We are a consumer brand selling indoor flying toys, which we have made under contract.
We need a toy mini quadcopter with a ball-shaped body that spins in flight to draw a display of coloured light, sold with its two-stick remote.

1. Volume: 100,000 sets a year.
2. Cost: aim for US$18 a set, ex works.
3. Size: the craft, rotors turning, fits in 220 x 220 x 65 mm; the remote in 100 x 65 x 60 mm.
4. Mass: craft ready to fly, 95 g at most; craft and remote with their cells, 170 g at most.
5. Light: at its full spin of 5 turns a second, the craft draws a band at least 30 mm high, every point relit at least 30 times a second. It still answers the sticks from the pilot's view.
6. Endurance: 5.4 minutes (0.09 h) of hover with lights, from one 3.7 V pack, at about 17 W.
7. Thrust: at least 1.2 times the weight at 3.7 V.
8. Landing: 3 m/s onto one foot, taken as 12 N upward at that foot, breaks nothing.
9. Pack: a child changes it without tools. It is charged outside the craft.
10. Remote: runs on two AAA cells (IEC R03). The cell cover needs a tool, its fastener can't get lost, and a reversed cell does no harm.
11. Stop: all rotors stop on command, and within 0.5 s if one jams.
12. Wiring: no wire outside the craft's outline.
13. Rules: radio within 2,400 to 2,483.5 MHz and under 10 dBm; toy safety to EN 71 and ASTM F963.
14. Maker: a toy moulder with a hand assembly line. Its tools open straight and take only straight side slides. There is no soldering on the final line.

## Design

**What the light and the weight ask for**

The display sets the layout. At 5 turns a second, four columns of light would relight each point 20 times a second, which is too few. Eight give 8 x 5 = 40. Each column has 16 LEDs at 2.2 mm, so the band is 35 mm high. The columns also have to stand on something and the craft needs feet, so I make them eight upright posts that do both jobs. They stand in a regular octagon on a 94.6 mm radius and reach the floor 29.2 mm under the arms' centre plane.

I size hover for 85 g, or 0.21 N a rotor. A 68 mm rotor needs about 1 W of ideal power for that, and a 40 mm one 1.7 times as much, since power goes with 1 over diameter. Endurance favours the large, slow rotor. My estimate for hover is 11,100 rpm and 1.85 mN m.

**Why the motors are geared**

The cost aim rules out brushless motors, which would each need a three-phase controller. A brushed coreless motor, 8 x 16 mm, needs one transistor, one diode and one shunt. It gives 0.58 mN m an ampere. Driving the rotor directly would take 1.85 / 0.58 + 0.12 = 3.3 A and turn 5.7 W into heat in its 0.52 ohm winding. Through 11 and 32 teeth at 90 percent efficiency it takes about 1.35 A and loses about 0.95 W. The motor then turns at 32,300 rpm, against 60,000 unloaded.

At its rated 1.6 A the drive gives 2.25 mN m at the rotor, and at the 2.5 A limit 3.6. Full throttle at 14,000 rpm needs 1.85 x (14,000 / 11,100)² = 2.9 mN m. That lies between the two, so it is for bursts only.

The gears are module 0.3 with axes 6.45 mm apart. The pinion is acetal, the gear nylon. The 1.45 mm steel shaft runs in two oil-filled bronze bushes with centres 6.1 mm apart, one in each shell. The gear's hub bears on the upper bush under thrust, and a headed collar under the gear sets its height.

**Two shells and four forks**

Ball, arms and gear domes split on one level plane through the arms' axes, and the motor pods hang from the lower half. Both shells then draw straight, and every wire can be laid in an open arm before the craft is closed. Arms made apart would add four joints at the place of highest bending.

Moulding the posts with the shells is the tempting alternative. It would make both shells about 180 mm square, each tool with slides on four sides for the light slots. Instead each arm carries a separate fork with two posts, in a top and a bottom half, and all four forks are alike. The two slots of a fork face 45 degrees apart. Their sides flare by 33 degrees, more than the 22.5 that each is turned from the arm, so one straight slide forms both. The top half also carries a blade guard, an arc 1.6 mm wide from post to post. It lies just above the slots, so the same slide forms its underside.

The landing load settles the struts. A foot stands 42.6 mm from the rotor's axis and the dome ends at 9, so 12 N makes 12 x 33.6 = 403 N mm at the dome. A strut there is 6 mm outside and 2.7 mm inside, with a section modulus of 20 mm³, which gives 20 MPa in ABS. The same moment over a seat 6 mm long pries at the strut's inner end with at least 67 N. That is too much to leave to a 1.4 mm screw, so the forks are solvent-cemented into the lower shell.

The load also twists the arm, and two loose half tubes resist twist poorly. Two pairs of keys and a screw in each arm are meant to make the halves work as one tube.

**The ball's contents**

The endurance target sets the cell: 17 W at 3.7 V is 4.6 A, and 0.09 h of that is 0.41 Ah. A 500 mAh pouch leaves a sixth in reserve. It is the heaviest thing inside the ball, so it lies across the spin axis, in a tray that slides out of the ball's side. A bare pouch on a plugged lead behind a hatch would be simpler, but then a child handles a soft cell and its wires. The tray's end panel is part of the ball's surface. A tongue under the tray latches it, and a thumb reaches the tongue through a slot in the belly.

The tray slides between rails in the lower shell and a guide frame under the flight board. The board lies just over the seam and carries the controller, radio, motion sensor, barometer and compass. The compass keeps the pilot's heading while the craft spins.

Final assembly has no soldering, so every motor and light lead ends in a plug: 3 A types for the motors, 1 A types for the lights. The leads run inside the struts and arms, and slotted ribs in the arms hold them until the top goes on.

**The remote**

Two AAA cells lie side by side behind the board, in a box whose back slopes at 22 degrees, so the remote lies with its face tilted to the user. At each cell's plus end, ribs 4.6 mm apart let the 3.7 mm pip through to its contact but stop a flat end 0.15 mm short of it, so a reversed cell closes no circuit. A washer gripping the door screw's thread keeps the screw in the door. Keys, slider and stick caps are trapped by the case or pressed on their levers, and need no screws.

**Making and closing it**

At 100,000 sets a year every hard plastic piece is injection moulded: ABS for shells, forks and cases, polypropylene for propellers that must survive a knock, polycarbonate for windows and lens. The rotor shaft is cold-headed with its collar. The cell contacts are stamped from spring steel.

For the craft, strips and windows go into the forks first, and the fork tops are cemented on. The lower bushes, motors, forks and shafts then go into the lower shell from above, followed by guide, board and plugs. Two dowels 9.5 mm long steer the upper shell about 2.5 mm before the shafts meet their bushes. Twelve equal screws go in from below, then the propellers are pressed on. Pips under the clockwise blades and their arms prevent a mix-up. Propellers and pack come off for service. A broken fork means a new lower shell, which is the price of the cement.

**Check against the brief**

- Volume: the processes suit it, but cavities and line hours for 400,000 of each fork half aren't worked out yet.
- Cost: not costed; a priced parts list must come before the tools. Brushed motors, four equal forks and one screw size in the craft serve it.
- Size: met. The craft is 199 mm across the turning rotors, 217 mm across the blade guards and 55.5 mm high; the remote is about 86 x 57 x 50 mm.
- Mass: to be weighed. I estimate 83 to 86 g for the craft, 9 to 12 g below its limit, and about 152 g for the set.
- Light: the geometry gives 35 mm and 40 relights a second, but the full spin isn't shown. Spinning at 5 turns a second takes an estimated 1.59 A of the rated 1.6 on one motor pair, without the guards' drag, so motor temperature must be tested over a whole pack. That drag must be worked out first; if it takes more than 0.01 A, the motors must be stronger or the craft lighter. Heading control is to be tested.
- Endurance and power: to be tested; the sums give 17.7 W with the blade guards, and 5.4 minutes of that take 0.43 of the pack's 0.5 Ah.
- Thrust: to be tested; I estimate 114 g at 3.7 V, 1.3 times the weight.
- Landing: to be tested. The strut's 20 MPa is about half of what ABS bears, but the cemented joints need drops. The arm's bending, with 12 x 36.2 = 434 N mm of twist on its keys and screw, is still to be worked out.
- Pack change: no tool is needed; whether a child's thumb manages the latch is to be tested. The pack comes right out for charging, but its charger isn't in the model yet.
- Remote cells and cover: met; the screw needs a driver, and its 3.6 mm washer can't pass the door's 2 mm hole. Reversal: open until the tolerances of ribs and leaf are summed against the 0.15 mm gap, which also needs checking on the first mouldings.
- Stop: to be tested on command, and not shown for a jam. The cut-off after 0.3 s at the current limit leaves the other rotors 0.2 s to run down, without a brake. Their run-down must be calculated and tested; if it takes longer, the motors need braking transistors.
- Wiring: met. The motor leads turn in the pods' open ends, 0.9 mm inside the rims, which allows for a loose bend. Rims 1 mm shorter would leave them 0.1 mm outside.
- Radio and toy safety: to be tested.
- Maker's limits: met. The moulds open straight, some with straight slides, and soldering is done on sub-assemblies before the final line.

Some weak spots are my own trade-offs:

- **Blades past the posts.** Without guards, a flat wall square to an arm would rest on two posts 90.8 mm from the centre, while the blades sweep to 99 mm and would touch first. Posts on a 104 mm radius would cure it, but the struts would grow by 8 mm and their stress by a quarter. Even then a child's face could meet the blades between two posts, so each fork has a guard 7 mm outside the sweep. Its weight is tightly limited: at 85 g the spinning motors take 1.57 A, and they reach their rated 1.6 A at (1.6 - 0.12) / (1.57 - 0.12) = 1.02 times that weight. The four guards weigh 1.1 g and the pods' lower rims 0.1 g, which makes 86.2 g, or 1.014 times, and 1.59 A. The guards' own drag in the spin is not in that sum and may use up the last 0.01 A. How far a hard knock bends a guard toward the blades is to be tested. Between two forks the blades stay open, about 10 mm behind the line of the posts, and whether a child's face can reach them there is to be tested too. If it can, the guards must close that gap before release.
- **Low belly.** It clears the floor by 1.2 mm, so on carpet the ball itself may rest.
- **Tight gearing.** The gear passes a screw boss at 0.25 mm, and contact ratio falls from 1.4 to 1.1 if the axes stand 0.1 mm too far apart.
- **Battery connector.** With all motors at their limit and all lights white, the pack would give about 12.5 A through a 10 A connector. Full throttle with all lights white would still take a little over 10 A, so the controller dims the lights to hold the pack to 10 A. With all motors at their limit this puts the lights out. Only moments of that are acceptable, and the stop ends them after 0.3 s.

design.py (build123d, millimetres) builds the pieces and their assembly, and ends with product, the parts list, where each made piece names the folder of its shop programs. Its other words: bodies: what moves as one, the first standing still; joins: how the copies of a body hold; joints: a tree, each at 0 in the pose drawn; holds_by: the pair that keeps a setting, or hand, or load; couples: gears, screws, belts and cables; cables: drawn only; order: each copy with the way it comes from, and how far; show: about six seconds of the product at work; beside: lies by the product; yearly: how many are made in a year; spec: the ratings, loads, sizes and flows of such a product; drives: what moves each axis; balances: it walks, flies, swims or balances. Part 1 of 3:

FILE: design.py
"""Ball quadcopter with eight lit guard posts, and its two-stick remote."""
import math
from functools import cache

from build123d import *


DRAFT = 0.7  # degrees, on bosses, ribs and bores
PLAY = 0.1  # between moulded pieces that only locate each other
TIGHT = 0.05  # press fits of knurled shafts in plastic
CRUSH = 0.1  # press fits on fingers, which give

# ---- Craft. Its pieces have z = 0 on the seam. Shells and pack: +y is forward, and the arms lie on the diagonals.
SEAM_Z = 29.2  # over the floor; the posts are the feet
HEADING = -45  # of the craft's own axes
WALL = 1.15
BALL_R = 29.3
BALL_DROP = 3.0  # the ball's centre, under the seam
BELLY = 28.0  # flat underside
ROTOR_X = 65.0
DOME_R, DOME_TOP, DOME_BOTTOM = 9.0, 7.5, 9.8
ARM_ROWS = [  # along the arm, half width, height over the seam, depth under it
    (25.0, 13.4, 10.8, 15.2), (27.4, 10.3, 8.2, 11.8), (28.8, 8.5, 7.1, 9.1), (30.5, 7.1, 6.4, 7.2), (33, 6.0, 5.8, 6.0), (38, 5.2, 5.1, 5.1),
    (44, 4.5, 4.5, 4.4), (49, 4.1, 4.2, 4.0), (52, 4.2, 4.4, 4.1), (55, 5.3, 5.6, 5.2), (58, 6.8, 6.7, 7.2), (61.5, 8.4, 7.3, 9.1)]
ARM_SCREW_X, KEY_X = 42.5, (35.5, 49.0)  # a screw and two pairs of keys make each arm's halves twist as one tube
KEY_L, KEY_Y, KEY_DEEP, COMB_T, COMB_SLOT = 2.4, (1.2, 2.4), 1.5, 1.0, 1.7  # the keys sit between cross ribs, whose slots pinch the leads
DOWELS, DOWEL_D, DOWEL_L, DOWEL_BOSS = [(24.2, -9.2), (-24.2, -9.2)], 1.9, 9.5, 4.2  # they enter 2.5 before the shafts meet the upper bushes
MARK_D, MARK_H, MARK_X, MARK_R = 1.6, 0.3, 37.0, 12.0  # a pip under each clockwise blade and under its arm tells the hands apart

# Drive
MODULE, PINION_TEETH, GEAR_TEETH, SHIFT, BACKLASH = 0.3, 11, 32, 0.4, 0.06  # contact ratio 1.4, and 1.1 with the axes 0.1 apart
MOTOR_X = ROTOR_X - MODULE * (PINION_TEETH + GEAR_TEETH) / 2
MOTOR_D, MOTOR_L, MOTOR_SHAFT, MOTOR_TIP, MOTOR_NOSE = 8.0, 16.0, 1.0, 3.2, 3.0  # coreless motor 8 x 16
POD_D, POD_END, POD_LIP, POD_MOUTH, POD_RIM = 10.5, 16.8, 2.1, 6.2, 1.0  # the rim reaches below the lip, round the bend of the leads
POD_SLOTS, POD_SLOT_W, POD_SLOT_H = 6, 1.2, 4.6
MOTOR_Z = POD_LIP - POD_END + MOTOR_L  # its front face
DECK = 3.0  # the pod's upper end, under the seam
LEAD_D, GROOVE_W, GROOVE_DEEP = 0.8, 1.8, 0.95  # the motor's leads, AWG 26 in FEP, and their groove
PEEP_D, PEEP_SINK_D, PEEP_Z = 1.6, 3.0, 6.0  # the hole over the motor's shaft
PINION_W, PINION_BORE = 2.6, MOTOR_SHAFT - 0.01  # the motor's knurl bites 0.04 deeper all round; drawn plain
PINION_Z = MOTOR_Z + MOTOR_TIP - PINION_W  # pressed flush: a flat ram stops on the shaft's end
GEAR_Z, GEAR_W, GEAR_HUB_D, GEAR_HUB = 2.25, 1.8, 3.2, (1.1, 4.4)
GEAR_FOOT_D = 4.4  # the hub's lower end; its gate lies outside the collar and the bush
COLLAR_D, COLLAR_T = 2.5, 0.5  # the gear stops on it, and it stands on the lower bush when a propeller is pressed on
SHAFT_D, SHAFT_Z, SHAFT_L, TIP_D, TIP_Z = 1.45, -2.4, 14.0, 1.4, 7.6  # the tip's knurl passes through the upper bush
BUSH_D, BUSH_L, BUSH_BORE, BUSH_BOSS, SHAFT_HOLE = 3.0, 2.0, 1.5, 5.3, 2.0
BUSH_FLATS = BUSH_D - 0.07  # across its seat; collar and gear keep the bushes captive
END_FLOAT = 0.3
BUSH_Z = (GEAR_HUB[0] - COLLAR_T - END_FLOAT / 2 - BUSH_L, GEAR_HUB[1] + END_FLOAT / 2)

# Propeller
HUB_D, HUB_NECK_D, HUB_Z, HUB_STEP, HUB_TOP = 4.4, 3.6, 7.9, 9.6, 13.4
HUB_SINK_D, HUB_SINK = 2.4, 0.9
BLADES, CAMBER = 3, 0.05
BLADE_ROWS = [  # radius, leading edge (ahead, z), trailing edge, thickness at the crown and at the edges
    (1.2, (1.1, 12.1), (-1.0, 10.9), 2.4, 1.9), (8, (1.1, 11.9), (-8.1, 6.9), 1.25, 0.6), (32.6, (0, 11.5), (-5.35, 10.05), 0.85, 0.55),
    (33.5, (-0.3, 11.45), (-5.2, 10.15), 0.85, 0.55), (34, (-1.1, 11.3), (-4.7, 10.3), 0.8, 0.55)]
BLADE_ANGLES = (180, 178, 180, 172)

# Fork
POST_CIRCLE, POST_ANGLE = 94.6, 22.5
POST_X = POST_CIRCLE * math.cos(math.radians(POST_ANGLE)) - ROTOR_X
POST_Y = POST_CIRCLE * math.sin(math.radians(POST_ANGLE))
STRUT_L, STRUT_ANGLE = math.hypot(POST_X, POST_Y), math.degrees(math.atan2(POST_Y, POST_X))
POST_D, POST_TOP, POST_DRAFT, FORK_WALL = 6.8, 13.5, 0.55, 0.9
STRUT_D, STRUT_END_D, STRUT_SEAT, STRUT_BLEND = 6.0, 4.5, 9.5, 1.0
STRUT_START = {1: 5.2, -1: 3.0}  # its top stops short of the gear, its bottom runs on to the bush's boss
YOKE = [(4.7, 1.2), (6.6, 3.4), (5.8, 4.8), (4.0, 3.6), (2.95, 1.3)]  # ties the two struts inside the dome
YOKE_T, FORK_HEEL = 1.0, 0.7
GUARD_Z, GUARD_W, GUARD_EDGE = (10.3, 12.5), 1.6, 0.4  # the blade guard, over the light slots
LIP_SPAN, LIP_W, LIP_H = (8.0, 28.0), 0.55, 0.6  # tongues along each strut locate the fork's top in its bottom
LEDS, LED_PITCH, LED_Z = 16, 2.2, -7.8  # the column's middle
STRIP_W, STRIP_L, STRIP_T, STRIP_BACK = 4.0, 37.2, 0.8, -0.85
STRIP_PADS = (-1.2, 0, 1.2)  # up the strip from the seam, where its three wires end
WINDOW_W, WINDOW_L, WINDOW_BACK, WINDOW_STEP, WINDOW_FACE, WINDOW_FLANGE = 2.3, LEDS * LED_PITCH + 0.2, 0.8, 1.55, 2.35, 3.0
LENS_H, SLOT_FLARE = 0.5, 33

# Screws of the shells
SCREW_D, SCREW_L, SCREW_HEAD, PILOT_D, CLEAR_D, WELL_D, BOSS_D, WELL_BOSS = 1.4, 6.0, 2.7, 1.1, 1.7, 3.0, 3.2, 5.1
DOME_SCREW_X, DOME_SEAT, DOME_SHELF, DOME_JOINT, SPIGOT_D = ROTOR_X + 6.7, -3.0, -YOKE_T - 0.05, -1.65, 2.8  # the spigot lines the two bushes up; its boss stands clear of the gear
BALL_SCREW = 14.6  # in x and y

# Flight board
BOARD_Z, BOARD_T, BOARD_HALF, BOARD_CORNER, BOARD_TAB, BOARD_TAB_W = 2.0, 0.8, 21.0, 12.0, 25.6, 12.0
GUIDE_T, GUIDE_X, GUIDE_L, GUIDE_TIE, GUIDE_EYE = 1.0, (10.3, 11.4), 40.0, 11.0, 5.3  # the frame under the board, whose runners keep the pack down
BALL_SEAT = BOARD_Z - GUIDE_T - 1.0
PLUG_PITCH, SOCKET_H, PLUG_TOP, LIGHT_POLES = 1.25, 4.2, 5.7, 6  # Molex PicoBlade, 1 A
MOTOR_PITCH, MOTOR_SOCKET_H, MOTOR_PLUG_TOP = 2.5, 6.0, 8.0  # JST EH, 3 A
MOTOR_SOCKET, LIGHT_SOCKET = (17.8, 7.6), (6.2, 18.2)  # beside the front right arm; the others are turned by quarters
SOCKET_HOLE, MOTOR_HOLE, SWITCH_HOLE, PLUG_HOLE, SWITCH_PITCH = 0.5, 1.0, 0.9, 1.4, 2.5
SWITCH_X, SWITCH_TRAVEL = -23.8, 2.0
BAROMETER = (-6.6, -8.6)
FOAM_W, FOAM_T, RING_T, RING_HOLE = 8.0, 2.0, 1.5, 4.0

# Battery pack
PACK_HALF, PACK_LOW, PACK_GAP = 12.5, 21.0, 0.15  # its end panel in the ball
LATCH_W, LATCH_T, LATCH_TIP, BARB_Y, BARB = 7.0, (1.3, 1.0), 1.0, -2.0, 0.8  # a tapered tongue under the pack, with a square-backed barb
PRESS_Y, PRESS_LOW, THUMB_W, CATCH_T = (-9.9, -7.5), 26.8, 11.0, 1.4  # its two press ridges, the slot for the thumb and the rib that it catches on
KEEL_Y, KEEL_T, KEEL_GAP = -7.0, 1.0, 0.75  # a keel under the floor stops the tongue once its barb is clear
VENTS, VENT_PITCH, VENT_W, VENT_H, VENT_Z = 3, 2.1, 1.0, 2.6, -5.8
CELL_L, CELL_W, CELL_T, CELL_BOARD, CELL_Y = 32.0, 20.0, 9.0, 4.0, -0.6  # pouch 902030
PAD_W, PAD_L, PAD_T = 14.0, 20.0, 0.5
TRAY_HALF, TRAY_BACK, TRAY_NOSE, TRAY_FLOOR, TRAY_TOP, TRAY_WALL, LID_T = 11.8, -18.2, 22.4, -12.6, -1.3, 1.0, 1.15
RAIL_X, RAIL_Y, RIB_T = 7.5, (-16.8, 17.0), 1.3
JACK_W, JACK_L, JACK_H, JACK_Z, BLADE_PITCH = 6.5, 4.5, 4.4, -3.6, 3.0  # the pack's two-pole socket
JACK_SHOULDER = 0.9  # the cradle reaches so far behind the socket on each side, and takes the plug's push
PLUG_Y, PLUG_GAP = TRAY_NOSE + 1.6, 0.4  # the shell stops the pack so far short of the plug's body

# ---- Remote: x to the right, y up its face, z = 0 on its seam. Outlines give the right half, anticlockwise but for the crescent key's.
CASE = [(0, -19), (13.8, -16.7), (14.6, -17.7), (19, -17.9), (23, -23.8), (24.4, -24.4), (26.3, -26.7), (33, -28.6), (37.3, -25.7), (39.8, -21.3), (41.2, -14),
        (41.5, -6.6), (43, -5), (43, -2.8), (39.6, 6.5), (35.2, 16.4), (33.4, 16.8), (30.8, 21), (12, 28.2), (9.2, 22.8), (0, 22.8)]
CASE_CURVE = (7, 11)  # these points lie on the round of the grip
PANEL = [(0, -18.3), (13.6, -16), (26, -12), (32.3, 13), (30, 20.2), (12.4, 27.1), (9.6, 22.1), (0, 22.1)]
CHEEK = [(5.5, -2.8), (14.7, -17.2), (20, -17.4), (30, -8), (33.6, 11), (32.4, 16.3), (30.4, 20.7), (12.2, 27.6), (9.4, 22.4), (4.7, 22.4), (9, 16), (9, 2)]
GRIP_FOOT = [(13.3, -7), (19.4, -17.6), (23.4, -23.5), (26.5, -26.3), (32.9, -28.2), (37, -25.4), (39.4, -21.2), (40.8, -14), (41.1, -6.4), (38.3, 3.5), (33.8, 13.5), (20, 8)]
GRIP_CROWN = [(14.5, -7.6), (20.3, -17.2), (24.2, -22.7), (27, -25.1), (32.4, -26.7), (34.2, -25), (35, -20.8), (35.9, -13), (36.8, -5.6), (35.6, 3), (32.8, 12.5), (20, 7)]
GRIP_CURVE = (4, 8)
WING_FOOT = [(33, -13.3), (42.7, -4.9), (42.7, -2.9), (39.3, 6.4), (35, 16.1), (26, 10)]  # a bevelled wing steps out over each grip
WING_CROWN = [(33, -13.1), (40.3, -6.8), (39.6, -4.6), (35.7, 6), (33.6, 14.5), (26.2, 9.6)]
CASE_WALL, RIM_Z, PANEL_Z, CHEEK_Z, GRIP_Z, TONGUE = 1.5, 4.8, 6.5, 7.2, 8.0, 1.0  # depths
PAN, PAN_EDGE, REST_TILT = 11.5, 2.6, 22  # the back, which lies on the grips and the cell box
STICK, PIVOT_Z, STICK_TILT = (20.0, 8.0), 3.0, 23
MOUND_R, MOUND_ROOM, RING_R, RING_Z, GATE_W, GATE_R = 15.7, 14.2, 16.2, 8.5, 19.0, 4.8
CAP_D, CAP_TOP, CAP_T, CAP_DISH, NECK_D, SKIRT_R, SKIRT_T, SKIRT_ANGLE = 17.0, 19.0, 2.0, 0.6, 6.6, 13.7, 1.1, 74
LEVER_D, LEVER_FLATS, LEVER_GRIP, STICK_FRAME = 4.0, 3.0, (8.0, 12.5), 13.0  # 16 mm thumbstick unit; heights over its pivot
CRESCENT = [(36, -1.4), (35.5, -4.6), (33.7, -8.6), (30.7, -12.3), (27.3, -14.9), (24.8, -15.7), (22.4, -14), (22.7, -11.2), (24.3, -9.9), (27.3, -8.8), (30.8, -6.8), (33.5, -4.1), (35.1, -1.4), (35.6, -0.9)]
KEY_AT, KEY_TOP, KEY_PLAY, KEY_FLANGE, KEY_TRAVEL, TACT_H = (29.7, -9.3), 9.0, 0.2, 0.7, 0.25, 5.0  # the switch lies under the key's middle
SHOULDER_AT, SHOULDER_ANGLE, SHOULDER_W, SHOULDER_H, SHOULDER_OUT, SHOULDER_BACK = (21.4, 24.6), 21, 10.8, 3.8, 2.2, -3.0
SLIDER_Y, SLIDER_L, SLIDER_W, SLIDER_TRAVEL, SLIDER_TOP = -10.0, 12.4, 6.0, 2.5, 7.2
KEY_FREE = 0.35  # between a key's flange and the case, so that the case never presses a switch
CRESCENT_Z, SLIDER_Z = GRIP_Z - CASE_WALL - 0.1 - KEY_PLAY, PANEL_Z - CASE_WALL - KEY_FREE  # their flanges
SOUND_X, SOUND_W = (5.6, 8.8, 12.0), 1.6  # slots under the lower edge, beside the beeper
LAMP_Y, LAMP_D, LAMP_EYE, LAMP_DISH = 13.1, 6.2, 2.8, 0.4
PCB_TOP, PCB_T = -3.4, 1.2
PCB = [(0, -14.4), (18, -14.4), (20.6, -15.8), (26.5, -23), (34, -23), (36, -19), (36, -3), (32, 12), (29.3, 17.9), (13, 24.1), (10.2, 20.9), (0, 20.9)]
CASE_SCREWS = [(hand * x, y) for x, y in ((6.3, 18.0), (30.5, -19.8)) for hand in (1, -1)]
PCB_POSTS = [(hand * x, y) for x, y in ((11, -12.4), (31.5, 3)) for hand in (1, -1)]
CASE_SCREW_D, CASE_SCREW_HEAD, CASE_PILOT, CASE_CLEAR, CASE_WELL, CASE_BOSS, CASE_SEAT = 1.7, 3.2, 1.35, 2.0, 3.7, 3.8, PCB_TOP - PCB_T - 1.0
AAA_D, AAA_L, AAA_Y, AAA_Z, PLUS_END = 10.3, 44.3, (-3.0, 7.5), -13.5, (-1, 1)  # IEC R03 cells, and the side of each one's pip
BAY_HALF, BAY_Y, BAY_ROOF, ROOF_T, DOOR_T, DOOR_TABS, TAB_W = 25.7, (-8.4, 12.9), -8.2, 1.2, 1.5, (-12, 12), 5.0
DOOR_SCREW_Y, DOOR_SCREW_L, DOOR_SEAT, SEAT_T = -13.4, 8.0, -14.4, 1.0
WASHER_D, WASHER_HOLE, WASHER_T, WASHER_Z, WASHER_ROOM = 3.6, 1.4, 0.5, -9.7, 4.0  # it grips the screw's thread and rides out with it, so the screw stays in the door
CONTACT_T, CONTACT_W, CONTACT_R, CONTACT_BOTTOM, CONTACT_FOLD, CONTACT_KINK, CONTACT_TIP = 0.15, 4.4, 0.8, -17.9, 150, 60, 1.4
NECK_W, NECK_TOP, NECK_BARB, BARB_Z, TAIL_W, TAIL_TOP, FOLD_L = 2.4, -8.8, 0.25, -11.0, 1.3, -5.8, 1.2  # the contacts are wide only round their fold
STOP_GAP, STOP_T, STOP_END = 2.8, 1.2, -15.4  # ribs beside each leaf, closer than a cell's pip is wide
CONTACT_PRESS, AAA_NUB, AAA_SLACK = 0.65, 1.2, 0.35  # each leaf gives 0.2 to 0.8 over the cells' lengths of 43.5 to 44.5
SIGN_X, SIGN_L, SIGN_W, SIGN_DEEP = 16.0, 4.0, 0.9, 0.25  # a cross and a bar in the bay show which way each cell goes
SUPPLY_AT = (-31.5, -2.6)  # the socket for the cells' two leads, under the board
SLACK_AT, SLACK_R, SLACK_DROP = (-17.0, -12.9), 2.3, 1.6  # the turn of the leads' slack, in which one lies under the other
REMOTE_AT, REMOTE_TURN = (-48.0, -141.0), -20


# ---------------------------------------------------------------- features

def lean(height, draft=DRAFT):
    return abs(height) * math.tan(math.radians(draft))


def boss(x, y, tip, root, d, mode=Mode.ADD, draft=DRAFT):
    """An upright round of diameter d at the height tip, which widens by its draft toward the height root."""
    radii = (d / 2, d / 2 + lean(root - tip, draft))[::1 if tip < root else -1]
    with Locations((x, y, (tip + root) / 2)):
        Cone(*radii, abs(root - tip), mode=mode) if draft else Cylinder(d / 2, abs(root - tip), mode=mode)


def prism(*rings):
    """A solid through closed rings of points, ruled from each to the next."""
    return Solid.make_loft([Wire.make_polygon(ring) for ring in rings], ruled=True)


def rib(x0, x1, y0, y1, tip, root, mode=Mode.ADD, draft=DRAFT):
    """An upright block with that plan at the height tip, which widens by its draft toward the height root."""
    (x0, x1), (y0, y1), grow = sorted((x0, x1)), sorted((y0, y1)), lean(root - tip, draft)
    frame = Plane((x0, y1 if root > tip else y0, tip), x_dir=(1, 0, 0), z_dir=(0, -1 if root > tip else 1, 0))
    add(Solid.make_wedge(x1 - x0, abs(root - tip), y1 - y0, -grow, -grow, x1 - x0 + grow, y1 - y0 + grow, frame), mode=mode)


def block(x0, x1, y0, y1, z0, z1, mode=Mode.ADD):
    rib(x0, x1, y0, y1, z0, z1, mode, 0)


def lead_in(x, y, z, d, way, size=0.3):
    """A chamfer at the mouth of a bore that opens upward (way 1) or downward (-1)."""
    boss(x, y, z - way * size, z + way * 0.1, d, Mode.SUBTRACT, 45)


def resample(rows, count):
    """Rows at even steps, on curves that pass through the given ones without overshoot."""
    steps = [math.hypot(b[0] - a[0], b[1] - a[1]) for a, b in zip(rows, rows[1:])]
    rates = [[(v - u) / h for u, v in zip(a, b)] for a, b, h in zip(rows, rows[1:], steps)]
    slopes = [rates[0], *([2 * p * q / (p + q) if p * q > 0 else 0 for p, q in zip(a, b)] for a, b in zip(rates, rates[1:])), rates[-1]]
    out = []
    for i in range(count):
        s, k = i * sum(steps) / (count - 1), 0
        while k < len(steps) - 1 and s > steps[k]:
            s, k = s - steps[k], k + 1
        t, h = s / steps[k], steps[k]
        out.append([(1 + 2 * t) * (1 - t) ** 2 * a + t * (1 - t) ** 2 * h * p + t * t * (3 - 2 * t) * b + t * t * (t - 1) * h * q
                    for a, b, p, q in zip(rows[k], rows[k + 1], slopes[k], slopes[k + 1])])
    return out


# ---------------------------------------------------------------- skin of the craft (side 1: over the seam, -1: under it)

@cache
def ball_body(side, wall=0.0):
    """Half the ball; with wall, the room inside it."""
    rim, centre = math.sqrt(BALL_R ** 2 - BALL_DROP ** 2) - wall, Vector(0, -BALL_DROP)
    with BuildPart() as ball:
        with BuildSketch(Plane.XZ) as profile:
            with BuildLine():
                if side > 0:
                    pole = (0, BALL_R - BALL_DROP - wall)
                    RadiusArc(pole, (rim, 0), BALL_R - wall)
                    Polyline((rim, 0), (0, 0), pole)
                else:  # a cone of 1 degree leads from the seam into the sphere
                    radius = rim * math.cos(math.radians(1)) - BALL_DROP * math.sin(math.radians(1))
                    waist = centre + Vector(radius, 0).rotate(Axis.Z, -1)
                    heel = (math.sqrt(radius ** 2 - (BELLY - wall - BALL_DROP) ** 2), wall - BELLY)
                    RadiusArc(waist, heel, radius)
                    Polyline(heel, (0, wall - BELLY), (0, 0), (rim, 0), waist)
            make_face()
            if side < 0:
                fillet(profile.vertices().group_by(Axis.Y)[0].sort_by(Axis.X)[-1], 6 - wall)
        revolve(axis=Axis.Z)
    return ball.part.solid().rotate(Axis.Z, 90)


@cache
def arm_body(side, wall=0.0):
    """Half an arm along x, from its blend into the ball to the end of the gear dome; with wall, the room inside it."""
    height = DOME_TOP if side > 0 else DOME_BOTTOM
    rows = [(x, w, top if side > 0 else bottom) for x, w, top, bottom in ARM_ROWS] + [(ROTOR_X, DOME_R, height)]
    near = [(rows[max(k - 1, 0)], rows[min(k + 1, len(rows) - 1)]) for k in range(len(rows))]
    rows = [(r[0] - (k == 0) * 2 * wall, *(r[i] - wall * (1.2 if k < 4 else 1) * math.hypot(1, (b[i] - a[i]) / (b[0] - a[0])) for i in (1, 2))) for k, (r, (a, b)) in enumerate(zip(rows, near))]
    rows += [(ROTOR_X + (DOME_R - wall) * math.sin(a), (DOME_R - wall) * math.cos(a), (height - wall) * math.cos(a)) for a in map(math.radians, range(14, 85, 14))]
    sections = []
    for x, w, h in resample(rows, 32):
        turns = [k * math.pi / 10 for k in range(11)]
        points = [Vector(x, (w - lean(h, 1.5) * math.sin(t)) * math.cos(t), side * h * math.sin(t)) for t in turns]
        ways = [Vector(0, -lean(h, 1.5), way * side * h) for way in (1, -1)]
        sections.append(Wire([Edge.make_spline(points, ways, parameters=turns, scale=False), Edge.make_line(points[-1], points[0])]))
    return Solid.make_loft(sections)


def strut_plane(hand):
    """Across a strut at the rotor's axis, in an arm's coordinates."""
    return Plane((ROTOR_X, 0, 0), x_dir=(0, 0, 1), z_dir=Vector(1, 0, 0).rotate(Axis.Z, hand * STRUT_ANGLE))


def strut_seats(side):
    return [Solid.make_cylinder((STRUT_D + PLAY) / 2, DOME_R, strut_plane(hand).offset(STRUT_START[side] - PLAY)) for hand in (1, -1)]


def saddles(side):
    """Ribs on the struts' inner ends."""
    start, root = STRUT_START[side], side * (DOME_BOTTOM + 1)
    for hand in (1, -1):
        with Locations(Location((ROTOR_X, 0, 0), hand * STRUT_ANGLE)):
            if side > 0:
                rib(start + 0.1, start + 1.3, -2, 2, 2.2, root, Mode.SUBTRACT)
            else:
                rib(start - 1, start + 1.2, -1.6, 1.6, -2.4, root, Mode.SUBTRACT, 1.5)
                rib(start + 1, DOME_R, -0.65, 0.65, -2.8, root, Mode.SUBTRACT, 1.5)


def bush_seat(floor, mouth):
    """A bore with six flats that crush on the bush, a shoulder and a lead-in."""
    way = 1 if mouth > floor else -1
    with BuildPart() as seat:
        with BuildSketch(Plane((ROTOR_X, 0, floor))):
            Circle((BUSH_D + PLAY) / 2)
            RegularPolygon(BUSH_FLATS / 2, 6, major_radius=False, mode=Mode.INTERSECT)
        extrude(amount=mouth - floor)
        boss(ROTOR_X, 0, mouth - way * 0.4, mouth + way * 0.1, BUSH_FLATS - 0.05, draft=35)
    return seat.part


# ---------------------------------------------------------------- shells

@cache
def upper_arm():
    with BuildPart() as arm:
        add(arm_body(1))
        boss(MOTOR_X, 0, PEEP_Z, DOME_TOP + 1, PEEP_SINK_D, Mode.SUBTRACT, 20)
    return arm.part


@cache
def upper_arm_room():
    """The inside of an upper arm, with its bosses and ribs left standing."""
    top = DOME_TOP + 1
    with BuildPart() as room:
        add(arm_body(1, WALL))
        boss(ROTOR_X, 0, BUSH_Z[1], top, BUSH_BOSS, Mode.SUBTRACT)
        boss(MOTOR_X, 0, PEEP_Z - 0.9, top, PEEP_SINK_D + 1.2, Mode.SUBTRACT)
        for x in ARM_SCREWS:
            boss(x, 0, 0, top, SPIGOT_D + 0.05, Mode.SUBTRACT)
        for x in KEY_X:
            for hand in (1, -1):
                rib(x - KEY_L / 2 - 0.05, x + KEY_L / 2 + 0.05, hand * (KEY_Y[0] - 0.05), hand * DOME_R, 0, top, Mode.SUBTRACT)
        for hand in (1, -1):  # these keep the motor down
            rib(MOTOR_X - 0.4, MOTOR_X + 0.4, hand * (MOTOR_D / 2 - 0.9), hand * (MOTOR_D / 2 + 1), MOTOR_Z + 0.2, top, Mode.SUBTRACT)
        for angle in (90, 180, 270):  # and these centre it
            with Locations(Location((MOTOR_X, 0, 0), angle)):
                rib(MOTOR_D / 2 + 0.04, DOME_R if angle != 180 else MOTOR_D / 2 + 1.3, -0.5, 0.5, 0.3, top, Mode.SUBTRACT)
        boss(MOTOR_X, 0, 0.8, 0.2, MOTOR_D, draft=35)
        saddles(1)
        add([*strut_seats(1), bush_seat(BUSH_Z[1] + BUSH_L, BUSH_Z[1])])
        boss(ROTOR_X, 0, top, BUSH_Z[1], SHAFT_HOLE, draft=0)
        boss(MOTOR_X, 0, top, MOTOR_Z, PEEP_D, draft=0)
    return room.part


def four(shape):
    """A copy on each arm, in the shells' coordinates."""
    return [Rot(0, 0, 45 + 90 * k) * shape for k in range(4)]


ARM_SCREWS = (ARM_SCREW_X, DOME_SCREW_X)
BALL_SCREWS = [(x * BALL_SCREW, y * BALL_SCREW) for x, y in ((1, 1), (-1, 1), (-1, -1), (1, -1))]


def switch_notch():
    """For the power switch's lever."""
    ring = lambda z, y: [(-BALL_R - 1, -y, z), (3 - BALL_R, -y, z), (3 - BALL_R, y, z), (-BALL_R - 1, y, z)]
    return prism(ring(-0.9, 2.3), ring(0, 2.5), ring(1.3, 2.3))


@cache
def upper_ball_room():
    with BuildPart() as room:
        add(ball_body(1, WALL))
        for x, y in BALL_SCREWS:
            boss(x, y, BOARD_Z + BOARD_T, BALL_R, BOSS_D - 0.2, Mode.SUBTRACT, 1)
    return room.part


def make_upper_shell():
    with BuildPart() as shell:
        add([ball_body(1), *four(upper_arm())])
        add(four(upper_arm_room()), mode=Mode.SUBTRACT)
        add([upper_ball_room(), switch_notch()], mode=Mode.SUBTRACT)
        add([*four(upper_arm_pins()), *dowels().solids()])
        add([*(hole for x in ARM_SCREWS for hole in four(pilot(x, 0, DOME_JOINT, DOME_SEAT))), *(pilot(x, y, BOARD_Z + BOARD_T, BALL_SEAT) for x, y in BALL_SCREWS)], mode=Mode.SUBTRACT)
    return shell.part


@cache
def upper_arm_pins():
    """What reaches across the seam: the two screws' spigots and the four keys."""
    with BuildPart() as pins:
        for x in ARM_SCREWS:
            boss(x, 0, DOME_JOINT, 0.3, SPIGOT_D - 0.05)
        for x in KEY_X:
            for hand in (1, -1):
                plan = lambda z, e: [(x + u * (KEY_L / 2 - e), hand * y, z) for u, y in ((-1, KEY_Y[0]), (1, KEY_Y[0]), (1, KEY_Y[1]), (-1, KEY_Y[1]))]
                add(prism(plan(-KEY_DEEP, 0.3), plan(0.3 - KEY_DEEP, 0.02), plan(0.3, 0)))
    return pins.part


def dowels():
    """Two long pins lead the upper shell down over the four shafts, and let it go on one way only."""
    with BuildPart() as pins:
        for x, y in DOWELS:
            boss(x, y, 0.5 - DOWEL_L, BALL_R / 2, DOWEL_D, draft=0.5)
            boss(x, y, -DOWEL_L, 0.5 - DOWEL_L, DOWEL_D - 1, draft=45)
        add(Solid.make_sphere(BALL_R - 0.6).translate((0, 0, -BALL_DROP)).rotate(Axis.Z, 90), mode=Mode.INTERSECT)
    return pins.part


def pilot(x, y, mouth, seat):
    with BuildPart() as hole:
        boss(x, y, seat + SCREW_L + 0.6, mouth - 0.1, PILOT_D - 0.08, draft=0.8)
        boss(x, y, mouth + 0.3, mouth - 0.1, PILOT_D, draft=35)
    return hole.part


@cache
def lower_arm():
    with BuildPart() as arm:
        boss(MOTOR_X, 0, -POD_END, -DECK / 2, POD_D, draft=0.5)
        fillet(arm.edges().sort_by(Axis.Z)[0], 0.8)
        boss(MOTOR_X - POD_D / 2 + 1.5, 0, POD_SLOT_H - POD_END - 0.6, -DECK + 0.5, 4.6)  # round the groove
        add(arm_body(-1))
        for x in ARM_SCREWS:
            boss(x, 0, DOME_SEAT, -DOME_BOTTOM, WELL_D, Mode.SUBTRACT)
        rib(MOTOR_X - POD_D, MOTOR_X - 2, -GROOVE_W / 2, GROOVE_W / 2, POD_SLOT_H - POD_END + 0.05, -POD_END - 0.1, Mode.SUBTRACT, 1.5)  # the leads' slot is wider
        with Locations((MOTOR_X, 0, 0)), PolarLocations(0, POD_SLOTS):
            rib(POD_MOUTH / 2 - 0.5, POD_D, -POD_SLOT_W / 2 + 0.1, POD_SLOT_W / 2 - 0.1, POD_SLOT_H - POD_END, -POD_END - 0.1, Mode.SUBTRACT, 1.5)
        boss(MOTOR_X, 0, POD_LIP - POD_END + 0.1, -POD_END - 0.1, POD_MOUTH, Mode.SUBTRACT)
        boss(MOTOR_X, 0, POD_RIM - POD_END, -POD_END - 0.1, POD_D - 2.4, Mode.SUBTRACT)
    return arm.part


@cache
def motor_seat():
    """The pod's bore, whose six fingers grip the motor's lower end, and which runs on past the bush's boss to the seam; with the groove for the leads."""
    foot, knee = POD_LIP - POD_END, POD_SLOT_H - POD_END
    with BuildPart() as seat:
        boss(MOTOR_X, 0, -DECK - 0.4, -DECK + 0.1, MOTOR_D, draft=30)
        block(MOTOR_X + MOTOR_D / 2 - 0.5, ROTOR_X, -DOME_R, DOME_R, knee, 0, Mode.SUBTRACT)  # the lead-in stops short of that boss, so the core draws
        boss(MOTOR_X, 0, foot, knee, MOTOR_D - CRUSH, draft=1)
        boss(MOTOR_X, 0, knee, 0, MOTOR_D - CRUSH + 2 * lean(knee - foot, 1), draft=0.75)
        rib(MOTOR_X - MOTOR_D / 2 - GROOVE_DEEP, MOTOR_X - 2, -GROOVE_W / 2 + 0.05, GROOVE_W / 2 - 0.05, POD_SLOT_H - POD_END - 0.3, -1, draft=0.6)
    return seat.part


@cache
def lower_arm_room():
    """The inside of a lower arm, with its bosses and ribs left standing."""
    floor = -DOME_BOTTOM - 1
    with BuildPart() as room:
        add(arm_body(-1, WALL))
        boss(MOTOR_X, 0, -DECK, floor, POD_D + 0.4, Mode.SUBTRACT, 2)
        boss(ROTOR_X, 0, 0, floor, BUSH_BOSS, Mode.SUBTRACT, 2.5)
        boss(DOME_SCREW_X, 0, DOME_SHELF, floor, WELL_BOSS, Mode.SUBTRACT, 2)
        rib(ARM_SCREW_X - WELL_BOSS / 2, ARM_SCREW_X + WELL_BOSS / 2, -DOME_R, DOME_R, DOME_SHELF, floor, Mode.SUBTRACT, 2)
        for x in KEY_X:
            for end, hand in ((1, 1), (1, -1), (-1, 1), (-1, -1)):
                rib(x + end * KEY_L / 2, x + end * (KEY_L / 2 + COMB_T), hand * (COMB_SLOT / 2 + 0.02), hand * DOME_R, 0, floor, Mode.SUBTRACT)
        saddles(-1)
        add([*strut_seats(-1), motor_seat()])
        for x in ARM_SCREWS:
            boss(x, 0, DOME_JOINT, 0, SPIGOT_D + 0.06, draft=5)
            boss(x, 0, DOME_SEAT - 1, DOME_JOINT + 0.5, CLEAR_D - 0.1, draft=2)
    return room.part


@cache
def lower_bush_seat():
    """The bush's seat, and room for the shaft's end under it."""
    with BuildPart() as bore:
        add(bush_seat(BUSH_Z[0], 0))
        boss(ROTOR_X, 0, WALL + 0.8 - DOME_BOTTOM, BUSH_Z[0], SHAFT_HOLE - 0.4, draft=2.5)
    return bore.part


def ball_wells(wall=0.0):
    """The screw wells that rise from the underside; with wall, the tubes round them, each with a spigot for the pack's guide."""
    with BuildPart() as wells:
        for x, y in BALL_SCREWS:
            boss(x, y, BOARD_Z - GUIDE_T if wall else BALL_SEAT, -BELLY, WELL_D + 2 * wall, draft=0.5)
            if wall:
                boss(x, y, BOARD_Z, BOARD_Z - GUIDE_T, BOSS_D - 0.1, draft=3)
    return wells.part


def thumb_slot():
    """Bares the pack's latch."""
    with BuildPart() as slot:
        rib(-THUMB_W / 2, THUMB_W / 2, -BALL_R, BARB_Y - PLAY - CATCH_T - 0.3, -BELLY - 0.5, 1 - PACK_LOW, draft=2)
    return slot.part


def pack_notch():
    """The opening that the battery pack's end panel fills."""
    half, low = PACK_HALF + PACK_GAP, PACK_LOW + PACK_GAP
    ring = lambda z, x: [(-x, -BALL_R - 3, z), (x, -BALL_R - 3, z), (x, TRAY_BACK + 1, z), (-x, TRAY_BACK + 1, z)]
    return prism(ring(-low, half - lean(low)), ring(0, half))


@cache
def lower_ball_room():
    with BuildPart() as room:
        add(ball_body(-1, WALL))
        for hand in (1, -1):  # rails under the battery tray, each with a ramp at its mouth and an end stop
            plan = lambda y0, z: [(hand * RAIL_X + u * (RIB_T / 2 + lean(z - TRAY_FLOOR, 0.5)), y, z) for u, y in ((-1, y0), (1, y0), (1, RAIL_Y[1] + lean(z - TRAY_FLOOR)), (-1, RAIL_Y[1] + lean(z - TRAY_FLOOR)))]
            add(prism(plan(RAIL_Y[0] + 3, TRAY_FLOOR - PLAY), plan(RAIL_Y[0], TRAY_FLOOR - 2.5), plan(RAIL_Y[0] - 0.2, -BELLY)), mode=Mode.SUBTRACT)
            rib(hand * (RAIL_X - RIB_T / 2), hand * (RAIL_X + RIB_T / 2), TRAY_NOSE, BALL_R, 0, -BELLY, Mode.SUBTRACT)
        rib(-RAIL_X, RAIL_X, BARB_Y - PLAY - CATCH_T, BARB_Y - PLAY, -PACK_LOW - PLAY, -BELLY, Mode.SUBTRACT, 0.5)  # the latch catches here
    return room.part


@cache
def board_posts():
    """Four tubes that carry the board, with a finger at each of its corners, the dowels' sockets, and ribs that line the rims up."""
    corner, rim = (BOARD_HALF + BOARD_CORNER) / math.sqrt(2), math.sqrt(BALL_R ** 2 - BALL_DROP ** 2) - WALL
    with BuildPart() as posts:
        add(ball_wells((WELL_BOSS - WELL_D) / 2))
        with PolarLocations(0, 4, 45):
            rib(corner - 0.7, corner + 1.4, -RIB_T / 2, RIB_T / 2, BOARD_Z - GUIDE_T, -BELLY, draft=0.5)
            rib(corner + PLAY, corner + 1.4, -RIB_T / 2, RIB_T / 2, BOARD_Z + BOARD_T, BOARD_Z - GUIDE_T, draft=0)
        for angle in (15, 165):
            with Locations(Rot(0, 0, angle)):
                rib(rim - 1.7, rim + 0.5, -RIB_T / 2, RIB_T / 2, 0, -BELLY / 2)
                rib(rim - 1.7, rim - 0.35, -RIB_T / 2, RIB_T / 2, 1.2, 0, draft=0)
        for hand in (1, -1):  # on the pack's end stops
            inner = math.sqrt(rim ** 2 - (RAIL_X + RIB_T / 2) ** 2)
            rib(hand * (RAIL_X - RIB_T / 2), hand * (RAIL_X + RIB_T / 2), inner - 1.7, inner - 0.35, 1.2, 0, draft=0)
        for x, y in DOWELS:
            boss(x, y, 0, -BELLY, DOWEL_BOSS, draft=0.5)
            with Locations(Location((x, y, 0), math.degrees(math.atan2(y, x)))):
                rib(0, DOWEL_BOSS, -DOWEL_BOSS / 2 + 0.2, DOWEL_BOSS / 2 - 0.2, 0, -BELLY, draft=0.5)
        add(Solid.make_sphere(BALL_R - 0.6).translate((0, 0, -BALL_DROP)).rotate(Axis.Z, 90), mode=Mode.INTERSECT)
    return posts.part


def dowel_holes():
    with BuildPart() as holes:
        for x, y in DOWELS:
            boss(x, y, -2 * DOWEL_L, 0, DOWEL_D - 0.02, draft=0.5)
            boss(x, y, -0.5, 0.1, DOWEL_D + PLAY, draft=35)
        add(Solid.make_sphere(BALL_R - WALL - 0.05).translate((0, 0, -BALL_DROP)).rotate(Axis.Z, 90), mode=Mode.INTERSECT)
    return holes.part


def arm_mark():
    under = min(resample(ARM_ROWS, 100), key=lambda row: abs(row[0] - MARK_X))[3]
    with BuildPart() as pip:
        boss(MARK_X, 0, -under - MARK_H, 0.6 - under, MARK_D - 0.4, draft=20)
    return pip.part


def make_lower_shell():
    with BuildPart() as shell:
        add([ball_body(-1), *four(lower_arm())])
        add(four(lower_arm_room()), mode=Mode.SUBTRACT)
        add([lower_ball_room(), pack_notch(), thumb_slot(), switch_notch(), *four(lower_bush_seat())], mode=Mode.SUBTRACT)
        add(board_posts())
        add(ball_wells(), mode=Mode.SUBTRACT)
        add([Solid.make_cylinder(CLEAR_D / 2, 4, Plane((x, y, BALL_SEAT - 1))) for x, y in BALL_SCREWS], mode=Mode.SUBTRACT)
        add(dowel_holes(), mode=Mode.SUBTRACT)
        add(four(arm_mark())[1::2])
    return shell.part


# ---------------------------------------------------------------- forks (origin on the rotor's axis, x along the arm)

def post_place(hand):
    """A post's axis, with x toward its window."""
    return Location((POST_X, hand * POST_Y, 0), hand * POST_ANGLE)


@cache
def guard_body(side, wall=0.0):
    """Half a strut along x with its post; with wall, the room inside."""
    length, r = (POST_TOP if side > 0 else SEAM_Z) - wall, POST_D / 2 - wall
    end = r - lean(length - r, POST_DRAFT)
    with BuildPart() as guard:
        with BuildSketch(Plane.XZ.shift_origin((STRUT_L, 0, 0))):
            with BuildLine():
                Polyline((0, side * length), (0, 0), (r, 0), (end, side * (length - end)))
                RadiusArc((end, side * (length - end)), (0, side * length), -side * end)
            make_face()
        revolve(axis=Axis((STRUT_L, 0, 0), (0, 0, 1)))
        with BuildSketch():
            start, tip = STRUT_START[side] - 0.05 * bool(wall), STRUT_END_D / 2 - wall
            root = [(start, tip)] if wall else [(STRUT_SEAT, STRUT_D / 2), (start, STRUT_D / 2)]  # the bore is straight, so the wall grows toward the dome
            Polygon((start, 0), (STRUT_L - 1, 0), (STRUT_L - 1, tip), *root, align=None)
        revolve(axis=Axis((0, 0, 0), (side, 0, 0)), revolution_arc=180)
        if not wall:
            fillet([e for e in guard.edges().filter_by(GeomType.BSPLINE) if abs(e.center().Z) > 0.3], STRUT_BLEND)
    return guard.part


def guards(side, wall=0.0):
    return [Rot(0, 0, hand * STRUT_ANGLE) * guard_body(side, wall) for hand in (1, -1)]


def slot_section(hand):
    """A window's slot from above: its sides flare, so that one straight slide draws both."""
    half = lambda u: (WINDOW_W + PLAY) / 2 + (u - 1.9) * math.tan(math.radians(SLOT_FLARE))
    return [(post_place(hand) * Pos(u, way * half(u))).position for u, way in ((1.5, -1), (POST_D / 2, -1), (POST_D / 2, 1), (1.5, 1))]


def window_slot(hand):
    return prism(*([(p.X, p.Y, LED_Z + end * (WINDOW_L / 2 + PLAY)) for p in slot_section(hand)] for end in (-1, 1)))


def fork_lips(play=0.0):
    """The top's tongues, along both sides of each strut's bore; with play, their rebates in the bottom."""
    bore, (start, end) = STRUT_END_D / 2 - FORK_WALL, LIP_SPAN
    with BuildPart() as lips:
        with Locations(Rot(0, 0, STRUT_ANGLE), Rot(0, 0, -STRUT_ANGLE)):
            for hand in (1, -1):
                rib(start - play + 0.1, end + play - 0.1, hand * (bore + 0.1 - 10 * play), hand * (bore + LIP_W + play), -LIP_H - 2 * play, 0, draft=5)
    return lips.part


def blade_guard():
    """An arc from post to post, outside the blades; the slots' slide forms its underside."""
    (low, high), half = GUARD_Z, GUARD_W / 2
    edge = [(half, low), (half - lean(high - GUARD_EDGE - low), high - GUARD_EDGE), (half - GUARD_EDGE, high)]
    with BuildPart() as guard:
        with BuildSketch(Plane.XZ):
            Polygon(*[(STRUT_L + u, z) for u, z in edge], *[(STRUT_L - u, z) for u, z in edge[::-1]], align=None)
        revolve(axis=Axis.Z, revolution_arc=2 * STRUT_ANGLE)
    return Rot(0, 0, -STRUT_ANGLE) * guard.part


def fork_half(side):
    end = LED_Z + side * STRIP_L / 2
    with BuildPart() as rooms:
        add(guards(side, FORK_WALL))
        with Locations(post_place(1), post_place(-1)):
            for hand in (1, -1):  # ledges behind the strip's edges, each with a ramp, keep its window in the slot
                plan = lambda u, y, z: [(-POST_D, hand * y, z), (u, hand * y, z), (u, hand * POST_D, z), (-POST_D, hand * POST_D, z)]
                face, mouth, root = STRIP_BACK - PLAY, side * STRUT_D / 2, end + side * 3
                slope = lean(root - mouth, POST_DRAFT)
                add(prism(plan(face - slope - 0.6, 1.52, mouth), plan(face - slope, 1.5, mouth + side * 1.5), plan(face, 1.5 - slope, root)), mode=Mode.SUBTRACT)
    with BuildPart() as fork:
        with BuildSketch():
            Polygon(*YOKE, *[(x, -y) for x, y in YOKE[::-1]], align=None)
        extrude(amount=YOKE_T, dir=(0, 0, side))
        add(guards(side))
        if side > 0:
            add(blade_guard())
        add([rooms.part, window_slot(1), window_slot(-1)], mode=Mode.SUBTRACT)
        add(fork_lips() if side > 0 else fork_lips(PLAY / 2), mode=Mode.ADD if side > 0 else Mode.SUBTRACT)
        split(bisect_by=Plane.YZ.offset(FORK_HEEL))
    return fork.part


def make_fork_top():
    return fork_half(1)


def make_fork_bottom():
    return fork_half(-1)


def make_led_strip():
    """Its length lies along y, and the LEDs stand on top."""
    with BuildPart() as strip:
        with BuildSketch():
            RectangleRounded(STRIP_W, STRIP_L, 0.6)
        extrude(amount=STRIP_T)
    return strip.part


def make_led_window():
    """Lies as the strip does, with z = 0 on the post's axis: a lens over each LED, and a foot on each end of the strip."""
    with BuildPart() as window:
        rib(-WINDOW_FLANGE / 2, WINDOW_FLANGE / 2, -STRIP_L / 2, STRIP_L / 2, WINDOW_STEP, WINDOW_BACK, draft=0)
        rib(-WINDOW_W / 2, WINDOW_W / 2, -WINDOW_L / 2, WINDOW_L / 2, WINDOW_FACE, WINDOW_STEP, draft=0)
        for end in (1, -1):
            rib(-WINDOW_FLANGE / 2, WINDOW_FLANGE / 2, end * (STRIP_L / 2 - 1), end * STRIP_L / 2, STRIP_BACK + STRIP_T, WINDOW_BACK, draft=0)
        with BuildSketch(Plane.YZ):
            with BuildLine():
                wave = [((k - LEDS) * LED_PITCH / 2, WINDOW_FACE + 0.05 + k % 2 * LENS_H) for k in range(2 * LEDS + 1)]
                Spline(*wave, tangents=[(1, 0)] * len(wave))
                Polyline(wave[-1], (wave[-1][0], WINDOW_STEP), (wave[0][0], WINDOW_STEP), wave[0])
            make_face()
        extrude(amount=WINDOW_W / 2, both=True)
    return window.part


# ---------------------------------------------------------------- drive (z = 0 on the seam)

def gear_outline(teeth, shift, thinned=0.0):
    """Involute teeth of 20 degrees, the first one on +x."""
    pitch, pressure = MODULE * teeth / 2, math.radians(20)
    base, root, tip = pitch * math.cos(pressure), pitch - MODULE * (1.3 - shift), pitch + MODULE * (1 + shift)
    involute = lambda a: math.tan(a) - a
    thick = MODULE * (math.pi / 2 + 2 * shift * math.tan(pressure)) - thinned
    half = lambda r: thick / (2 * pitch) + involute(pressure) - involute(math.acos(min(base / r, 1)))
    at = lambda r, a: (r * math.cos(a), r * math.sin(a), 0)
    radii, step, edges = (base, (base + tip) / 2, tip), 2 * math.pi / teeth, []
    for k in range(teeth):
        a = k * step
        edges += [Edge.make_line(at(root, a - half(base)), at(base, a - half(base))),
                  Edge.make_three_point_arc(*(at(r, a - half(r)) for r in radii)),
                  Edge.make_line(at(tip, a - half(tip)), at(tip, a + half(tip))),
                  Edge.make_three_point_arc(*(at(r, a + half(r)) for r in radii[::-1])),
                  Edge.make_line(at(base, a + half(base)), at(root, a + half(base))),
                  Edge.make_three_point_arc(at(root, a + half(base)), at(root - 0.04, a + step / 2), at(root, a + step - half(base)))]
    return Face(Wire(edges))


def make_pinion():
    with BuildPart() as pinion:
        extrude(Pos(0, 0, PINION_Z) * gear_outline(PINION_TEETH, SHIFT), PINION_W, dir=(0, 0, 1))
        boss(0, 0, PINION_Z, PINION_Z + PINION_W, PINION_BORE, Mode.SUBTRACT, 0)
        lead_in(0, 0, PINION_Z, PINION_BORE, -1, 0.2)
    return pinion.part


def make_rotor_gear():
    with BuildPart() as gear:
        extrude(Location((0, 0, GEAR_Z), 180 / GEAR_TEETH) * gear_outline(GEAR_TEETH, -SHIFT, BACKLASH), GEAR_W, dir=(0, 0, 1))
        boss(0, 0, GEAR_HUB[0], GEAR_Z, GEAR_FOOT_D)
        boss(0, 0, GEAR_HUB[1], GEAR_Z + GEAR_W, GEAR_HUB_D)  # takes the thrust
        boss(0, 0, *GEAR_HUB, SHAFT_D - TIGHT, Mode.SUBTRACT, 0)
        lead_in(0, 0, GEAR_HUB[0], SHAFT_D - TIGHT, -1, 0.2)
    return gear.part


def shaft_profile(edge=0.2, point=0.35):
    r, tip, top, collar, seat = SHAFT_D / 2, TIP_D / 2, SHAFT_Z + SHAFT_L, COLLAR_D / 2, GEAR_HUB[0]
    return [(0, SHAFT_Z), (r - edge, SHAFT_Z), (r, SHAFT_Z + edge), (r, seat - COLLAR_T), (collar - 0.1, seat - COLLAR_T), (collar, seat - COLLAR_T + 0.1), (collar, seat - 0.1), (collar - 0.1, seat),
            (r, seat), (r, TIP_Z - edge), (tip, TIP_Z), (tip, top - 1.5 * point), (tip - point, top), (0, top)]


def make_rotor_shaft():
    """Knurled under the gear and under the propeller; its point finds the upper bush."""
    with BuildPart() as shaft:
        with BuildSketch(Plane.XZ):
            Polygon(*shaft_profile(), align=None)
        revolve()
    return shaft.part


def camber_line(row, hand):
    """Leading edge, crown and trailing edge of a blade's section; hand 1 turns anticlockwise."""
    radius, (y0, z0), (y1, z1) = row[:3]
    return [Vector(radius, hand * y0, z0), Vector(radius, hand * (y0 + y1) / 2, (z0 + z1) / 2 + CAMBER * (y0 - y1)), Vector(radius, hand * y1, z1)]


def blade_section(row, hand):
    crown, edge = row[3:]
    upper, lower = ([p + Vector(0, 0, way * t / 2) for p, t in zip(camber_line(row, hand), (edge, crown, edge + 0.05))] for way in (1, -1))
    return Wire([Edge.make_spline(upper, parameters=[0, 0.5, 1]), Edge.make_line(upper[2], lower[2]), Edge.make_spline(lower[::-1], parameters=[0, 0.5, 1]), Edge.make_line(lower[0], upper[0])])


def propeller(hand):
    blade = Solid.make_loft([blade_section(row, hand) for row in BLADE_ROWS], ruled=True)
    with BuildPart() as prop:
        boss(0, 0, HUB_TOP, HUB_STEP, HUB_D - 0.1)
        chamfer(prop.edges().sort_by(Axis.Z)[-1], 0.15)
        boss(0, 0, HUB_Z, HUB_STEP, HUB_NECK_D)
        with PolarLocations(0, BLADES):
            add(blade)
            if hand < 0:
                a, b = (camber_line(row, hand)[1] for row in BLADE_ROWS[1:3])
                x, y, z = a + (b - a) * ((MARK_R - a.X) / (b.X - a.X))
                boss(x, y, z - BLADE_ROWS[1][3] / 2 - 2 * MARK_H, z - 0.1, MARK_D - 0.4, draft=5)
        boss(0, 0, HUB_TOP - HUB_SINK, HUB_TOP, HUB_SINK_D - 0.1, Mode.SUBTRACT)
        boss(0, 0, HUB_Z, SHAFT_Z + SHAFT_L, TIP_D - TIGHT, Mode.SUBTRACT, 0)  # its floor stops the hub clear of the dome
        lead_in(0, 0, HUB_Z, TIP_D - TIGHT, -1)
    return prop.part


def make_propeller_ccw():
    return propeller(1)


def make_propeller_cw():
    return propeller(-1)


# ---------------------------------------------------------------- flight board and battery pack (the shells' coordinates)

def socket_places(at, angle):
    """One for each arm, on the flight board's top."""
    return [Rot(0, 0, 90 * k) * Location((*at, 0), angle) for k in range(4)]


MOTOR_SOCKETS, LIGHT_SOCKETS = socket_places(MOTOR_SOCKET, 90), socket_places(LIGHT_SOCKET, 180)
SWITCH_PLACE = Pos(SWITCH_X, 0, 0) * Rot(0, 0, -90) * Rot(0, 180, 0)  # under the board, its lever outward


def pin_row(place, count, pitch):
    return [tuple((place * Pos((k - (count - 1) / 2) * pitch, 0, 0)).position)[:2] for k in range(count)]

SWITCH_PINS, BATTERY_PINS = pin_row(SWITCH_PLACE, 3, SWITCH_PITCH), pin_row(Pos(0, PLUG_Y - 0.3), 2, BLADE_PITCH)


def flight_board_outline():
    """An octagon with tabs for the battery plug (front), the switch (left) and the aerial (right)."""
    half, tab = BOARD_HALF, BOARD_TAB_W / 2
    side = [(half, -BOARD_CORNER), (half, -tab - 1), (BOARD_TAB, -tab), (BOARD_TAB, tab), (half, tab + 1), (half, BOARD_CORNER)]
    return [*side, *[(-y, x) for x, y in side], *[(-x, -y) for x, y in side], (-BOARD_CORNER, -half), (BOARD_CORNER, -half)]


def make_flight_board():
    with BuildPart() as board:
        with BuildSketch():
            Polygon(*flight_board_outline(), align=None)
            for d, places in ((CLEAR_D, BALL_SCREWS), (SWITCH_HOLE, SWITCH_PINS), (PLUG_HOLE, BATTERY_PINS),
                              (SOCKET_HOLE, [p for place in LIGHT_SOCKETS for p in pin_row(place, LIGHT_POLES, PLUG_PITCH)]), (MOTOR_HOLE, [p for place in MOTOR_SOCKETS for p in pin_row(place, 2, MOTOR_PITCH)])):
                with Locations(*places):
                    Circle(d / 2, mode=Mode.SUBTRACT)
        extrude(amount=BOARD_T)
    return board.part


def make_barometer_ring():
    """Double-sided foam tape round the barometer, which leaves 0.55 of air over its port."""
    with BuildPart() as ring:
        with BuildSketch():
            RectangleRounded(FOAM_W, FOAM_W, 0.6)
            Circle(RING_HOLE / 2, mode=Mode.SUBTRACT)
        extrude(amount=RING_T)
    return ring.part


def make_barometer_foam():
    """Dry open-cell foam on the ring keeps draught and light off the barometer, and lets the air through."""
    with BuildPart() as foam:
        with BuildSketch():
            RectangleRounded(FOAM_W, FOAM_W, 0.6)
        extrude(amount=FOAM_T)
    return foam.part


def make_pack_guide():
    """Its four eyes lie on the screw tubes under the board."""
    under, low = BOARD_Z - GUIDE_T, TRAY_TOP + LID_T + PLAY
    with BuildPart() as guide:
        with BuildSketch(Plane.XY.offset(under)):
            with Locations(*BALL_SCREWS):
                Circle(GUIDE_EYE / 2)
            with GridLocations(GUIDE_X[0] + BALL_SCREW, 2 * BALL_SCREW, 2, 2):
                Rectangle(BALL_SCREW - GUIDE_X[0] - 0.4, BOSS_D + 0.8)
            with GridLocations(1, 2 * GUIDE_TIE, 1, 2):
                Rectangle(2 * GUIDE_X[0] + 0.4, 1.6)
            with Locations(*BALL_SCREWS):
                Circle((BOSS_D + PLAY) / 2, mode=Mode.SUBTRACT)
        extrude(amount=GUIDE_T)
        with BuildSketch(Plane.YZ.offset(GUIDE_X[0]), Plane.YZ.offset(-GUIDE_X[1])):
            Polygon((-GUIDE_L / 2, BOARD_Z), (-GUIDE_L / 2, under), (3.5 - GUIDE_L / 2, low), (GUIDE_L / 2, low), (GUIDE_L / 2, BOARD_Z), align=None)
        extrude(amount=GUIDE_X[1] - GUIDE_X[0])
    return guide.part


def vent_cores():
    with BuildPart() as cores:
        with BuildSketch(Plane.XZ.offset(BALL_R - 3)):
            with Locations((0, VENT_Z)), GridLocations(VENT_PITCH, 1, VENTS, 1):
                RectangleRounded(VENT_W, VENT_H, 0.3)
        extrude(amount=12)
    return cores.part


def tapered(x, y0, y1, low, high):
    """A block from -x to x at the seam, narrowed by its draft toward the bottom."""
    ring = lambda z: [(-x + lean(z), y0, z), (x - lean(z), y0, z), (x - lean(z), y1 - lean(z), z), (-x + lean(z), y1 - lean(z), z)]
    return prism(ring(low), ring(high))


@cache
def tray_rooms():
    """The cell's closed room with the socket's cradle standing in it, and the well behind the end panel, through which the vents air the ball."""
    inner, nose = TRAY_HALF - TRAY_WALL, TRAY_NOSE - TRAY_WALL
    side, back = JACK_W / 2 + PLAY, nose - JACK_L - PLAY
    with BuildPart() as cell_room:
        rib(-inner + 0.15, inner - 0.15, TRAY_BACK + TRAY_WALL + 0.1, nose - 0.15, TRAY_FLOOR + TRAY_WALL, 0.5)
        for hand in (1, -1):
            rib(hand * side, hand * (side + TRAY_WALL), back - TRAY_WALL, TRAY_NOSE, TRAY_TOP, TRAY_FLOOR, Mode.SUBTRACT, 0.5)
            rib(hand * (JACK_W / 2 - JACK_SHOULDER), hand * (side + TRAY_WALL), back - TRAY_WALL, back, TRAY_TOP, TRAY_FLOOR, Mode.SUBTRACT, 0.5)
        rib(-0.45, 0.45, nose - JACK_L + 0.5, TRAY_NOSE, JACK_Z - JACK_H / 2, TRAY_FLOOR, Mode.SUBTRACT)
    with BuildPart() as well:
        rib(TRAY_WALL + 0.3 - PACK_HALF, PACK_HALF - TRAY_WALL - 0.3, -BALL_R, TRAY_BACK - 0.4, TRAY_WALL - PACK_LOW, 0.5)
        add(ball_body(-1, TRAY_WALL), mode=Mode.INTERSECT)
    return cell_room.part, well.part


def blade_notch():
    """Lets the plug's blades through to the socket, with a chamfer at its mouth."""
    ring = lambda y, e: [(u * (JACK_W / 2 - 0.7 + e + grow), y, z) for u, z, grow in ((-1, JACK_Z - 1.5 - e, 0), (1, JACK_Z - 1.5 - e, 0), (1, 0.5, 0.07), (-1, 0.5, 0.07))]
    return prism(ring(TRAY_NOSE - 1.6, 0), ring(TRAY_NOSE - 0.55, 0), ring(TRAY_NOSE + 0.2, 0.75))


def latch_gap(end):
    """The room between the latch and a thin wedge under the floor, both drafted for the slide that forms it; as (y, z) up to y = end."""
    root, (thick, thin) = TRAY_BACK + 0.3, LATCH_T
    return [(root, thick - PACK_LOW), (end, thick - PACK_LOW + (thin - thick) * (end - root) / (LATCH_TIP - root)),
            (end, TRAY_FLOOR + lean(TRAY_NOSE - root, 0.6) * (end - TRAY_NOSE + 1) / (TRAY_NOSE - root)), (root, TRAY_FLOOR - lean(TRAY_NOSE - 1 - root, 0.6))]


def latch():
    """It runs forward from the panel's foot, so a pull loads it in tension; 3 N on the ridges lifts the barb clear."""
    (root, tip), (nose, heel) = latch_gap(LATCH_TIP)[:2], latch_gap(TRAY_NOSE - 1)[2:]
    with BuildPart() as tongue:
        with BuildSketch(Plane.YZ):
            Polygon(root, (root[0], -PACK_LOW), (BARB_Y, -PACK_LOW), (BARB_Y, -PACK_LOW - BARB), (BARB_Y + 0.6, -PACK_LOW - BARB), (LATCH_TIP, 0.1 - PACK_LOW), tip, align=None)
            Polygon(heel, nose, (heel[0], TRAY_FLOOR), align=None)
        extrude(amount=LATCH_W / 2, both=True)
        for y in PRESS_Y:
            rib(0.1 - LATCH_W / 2, LATCH_W / 2 - 0.1, y - 0.5, y + 0.5, -PRESS_LOW, -PACK_LOW)
    return tongue.part
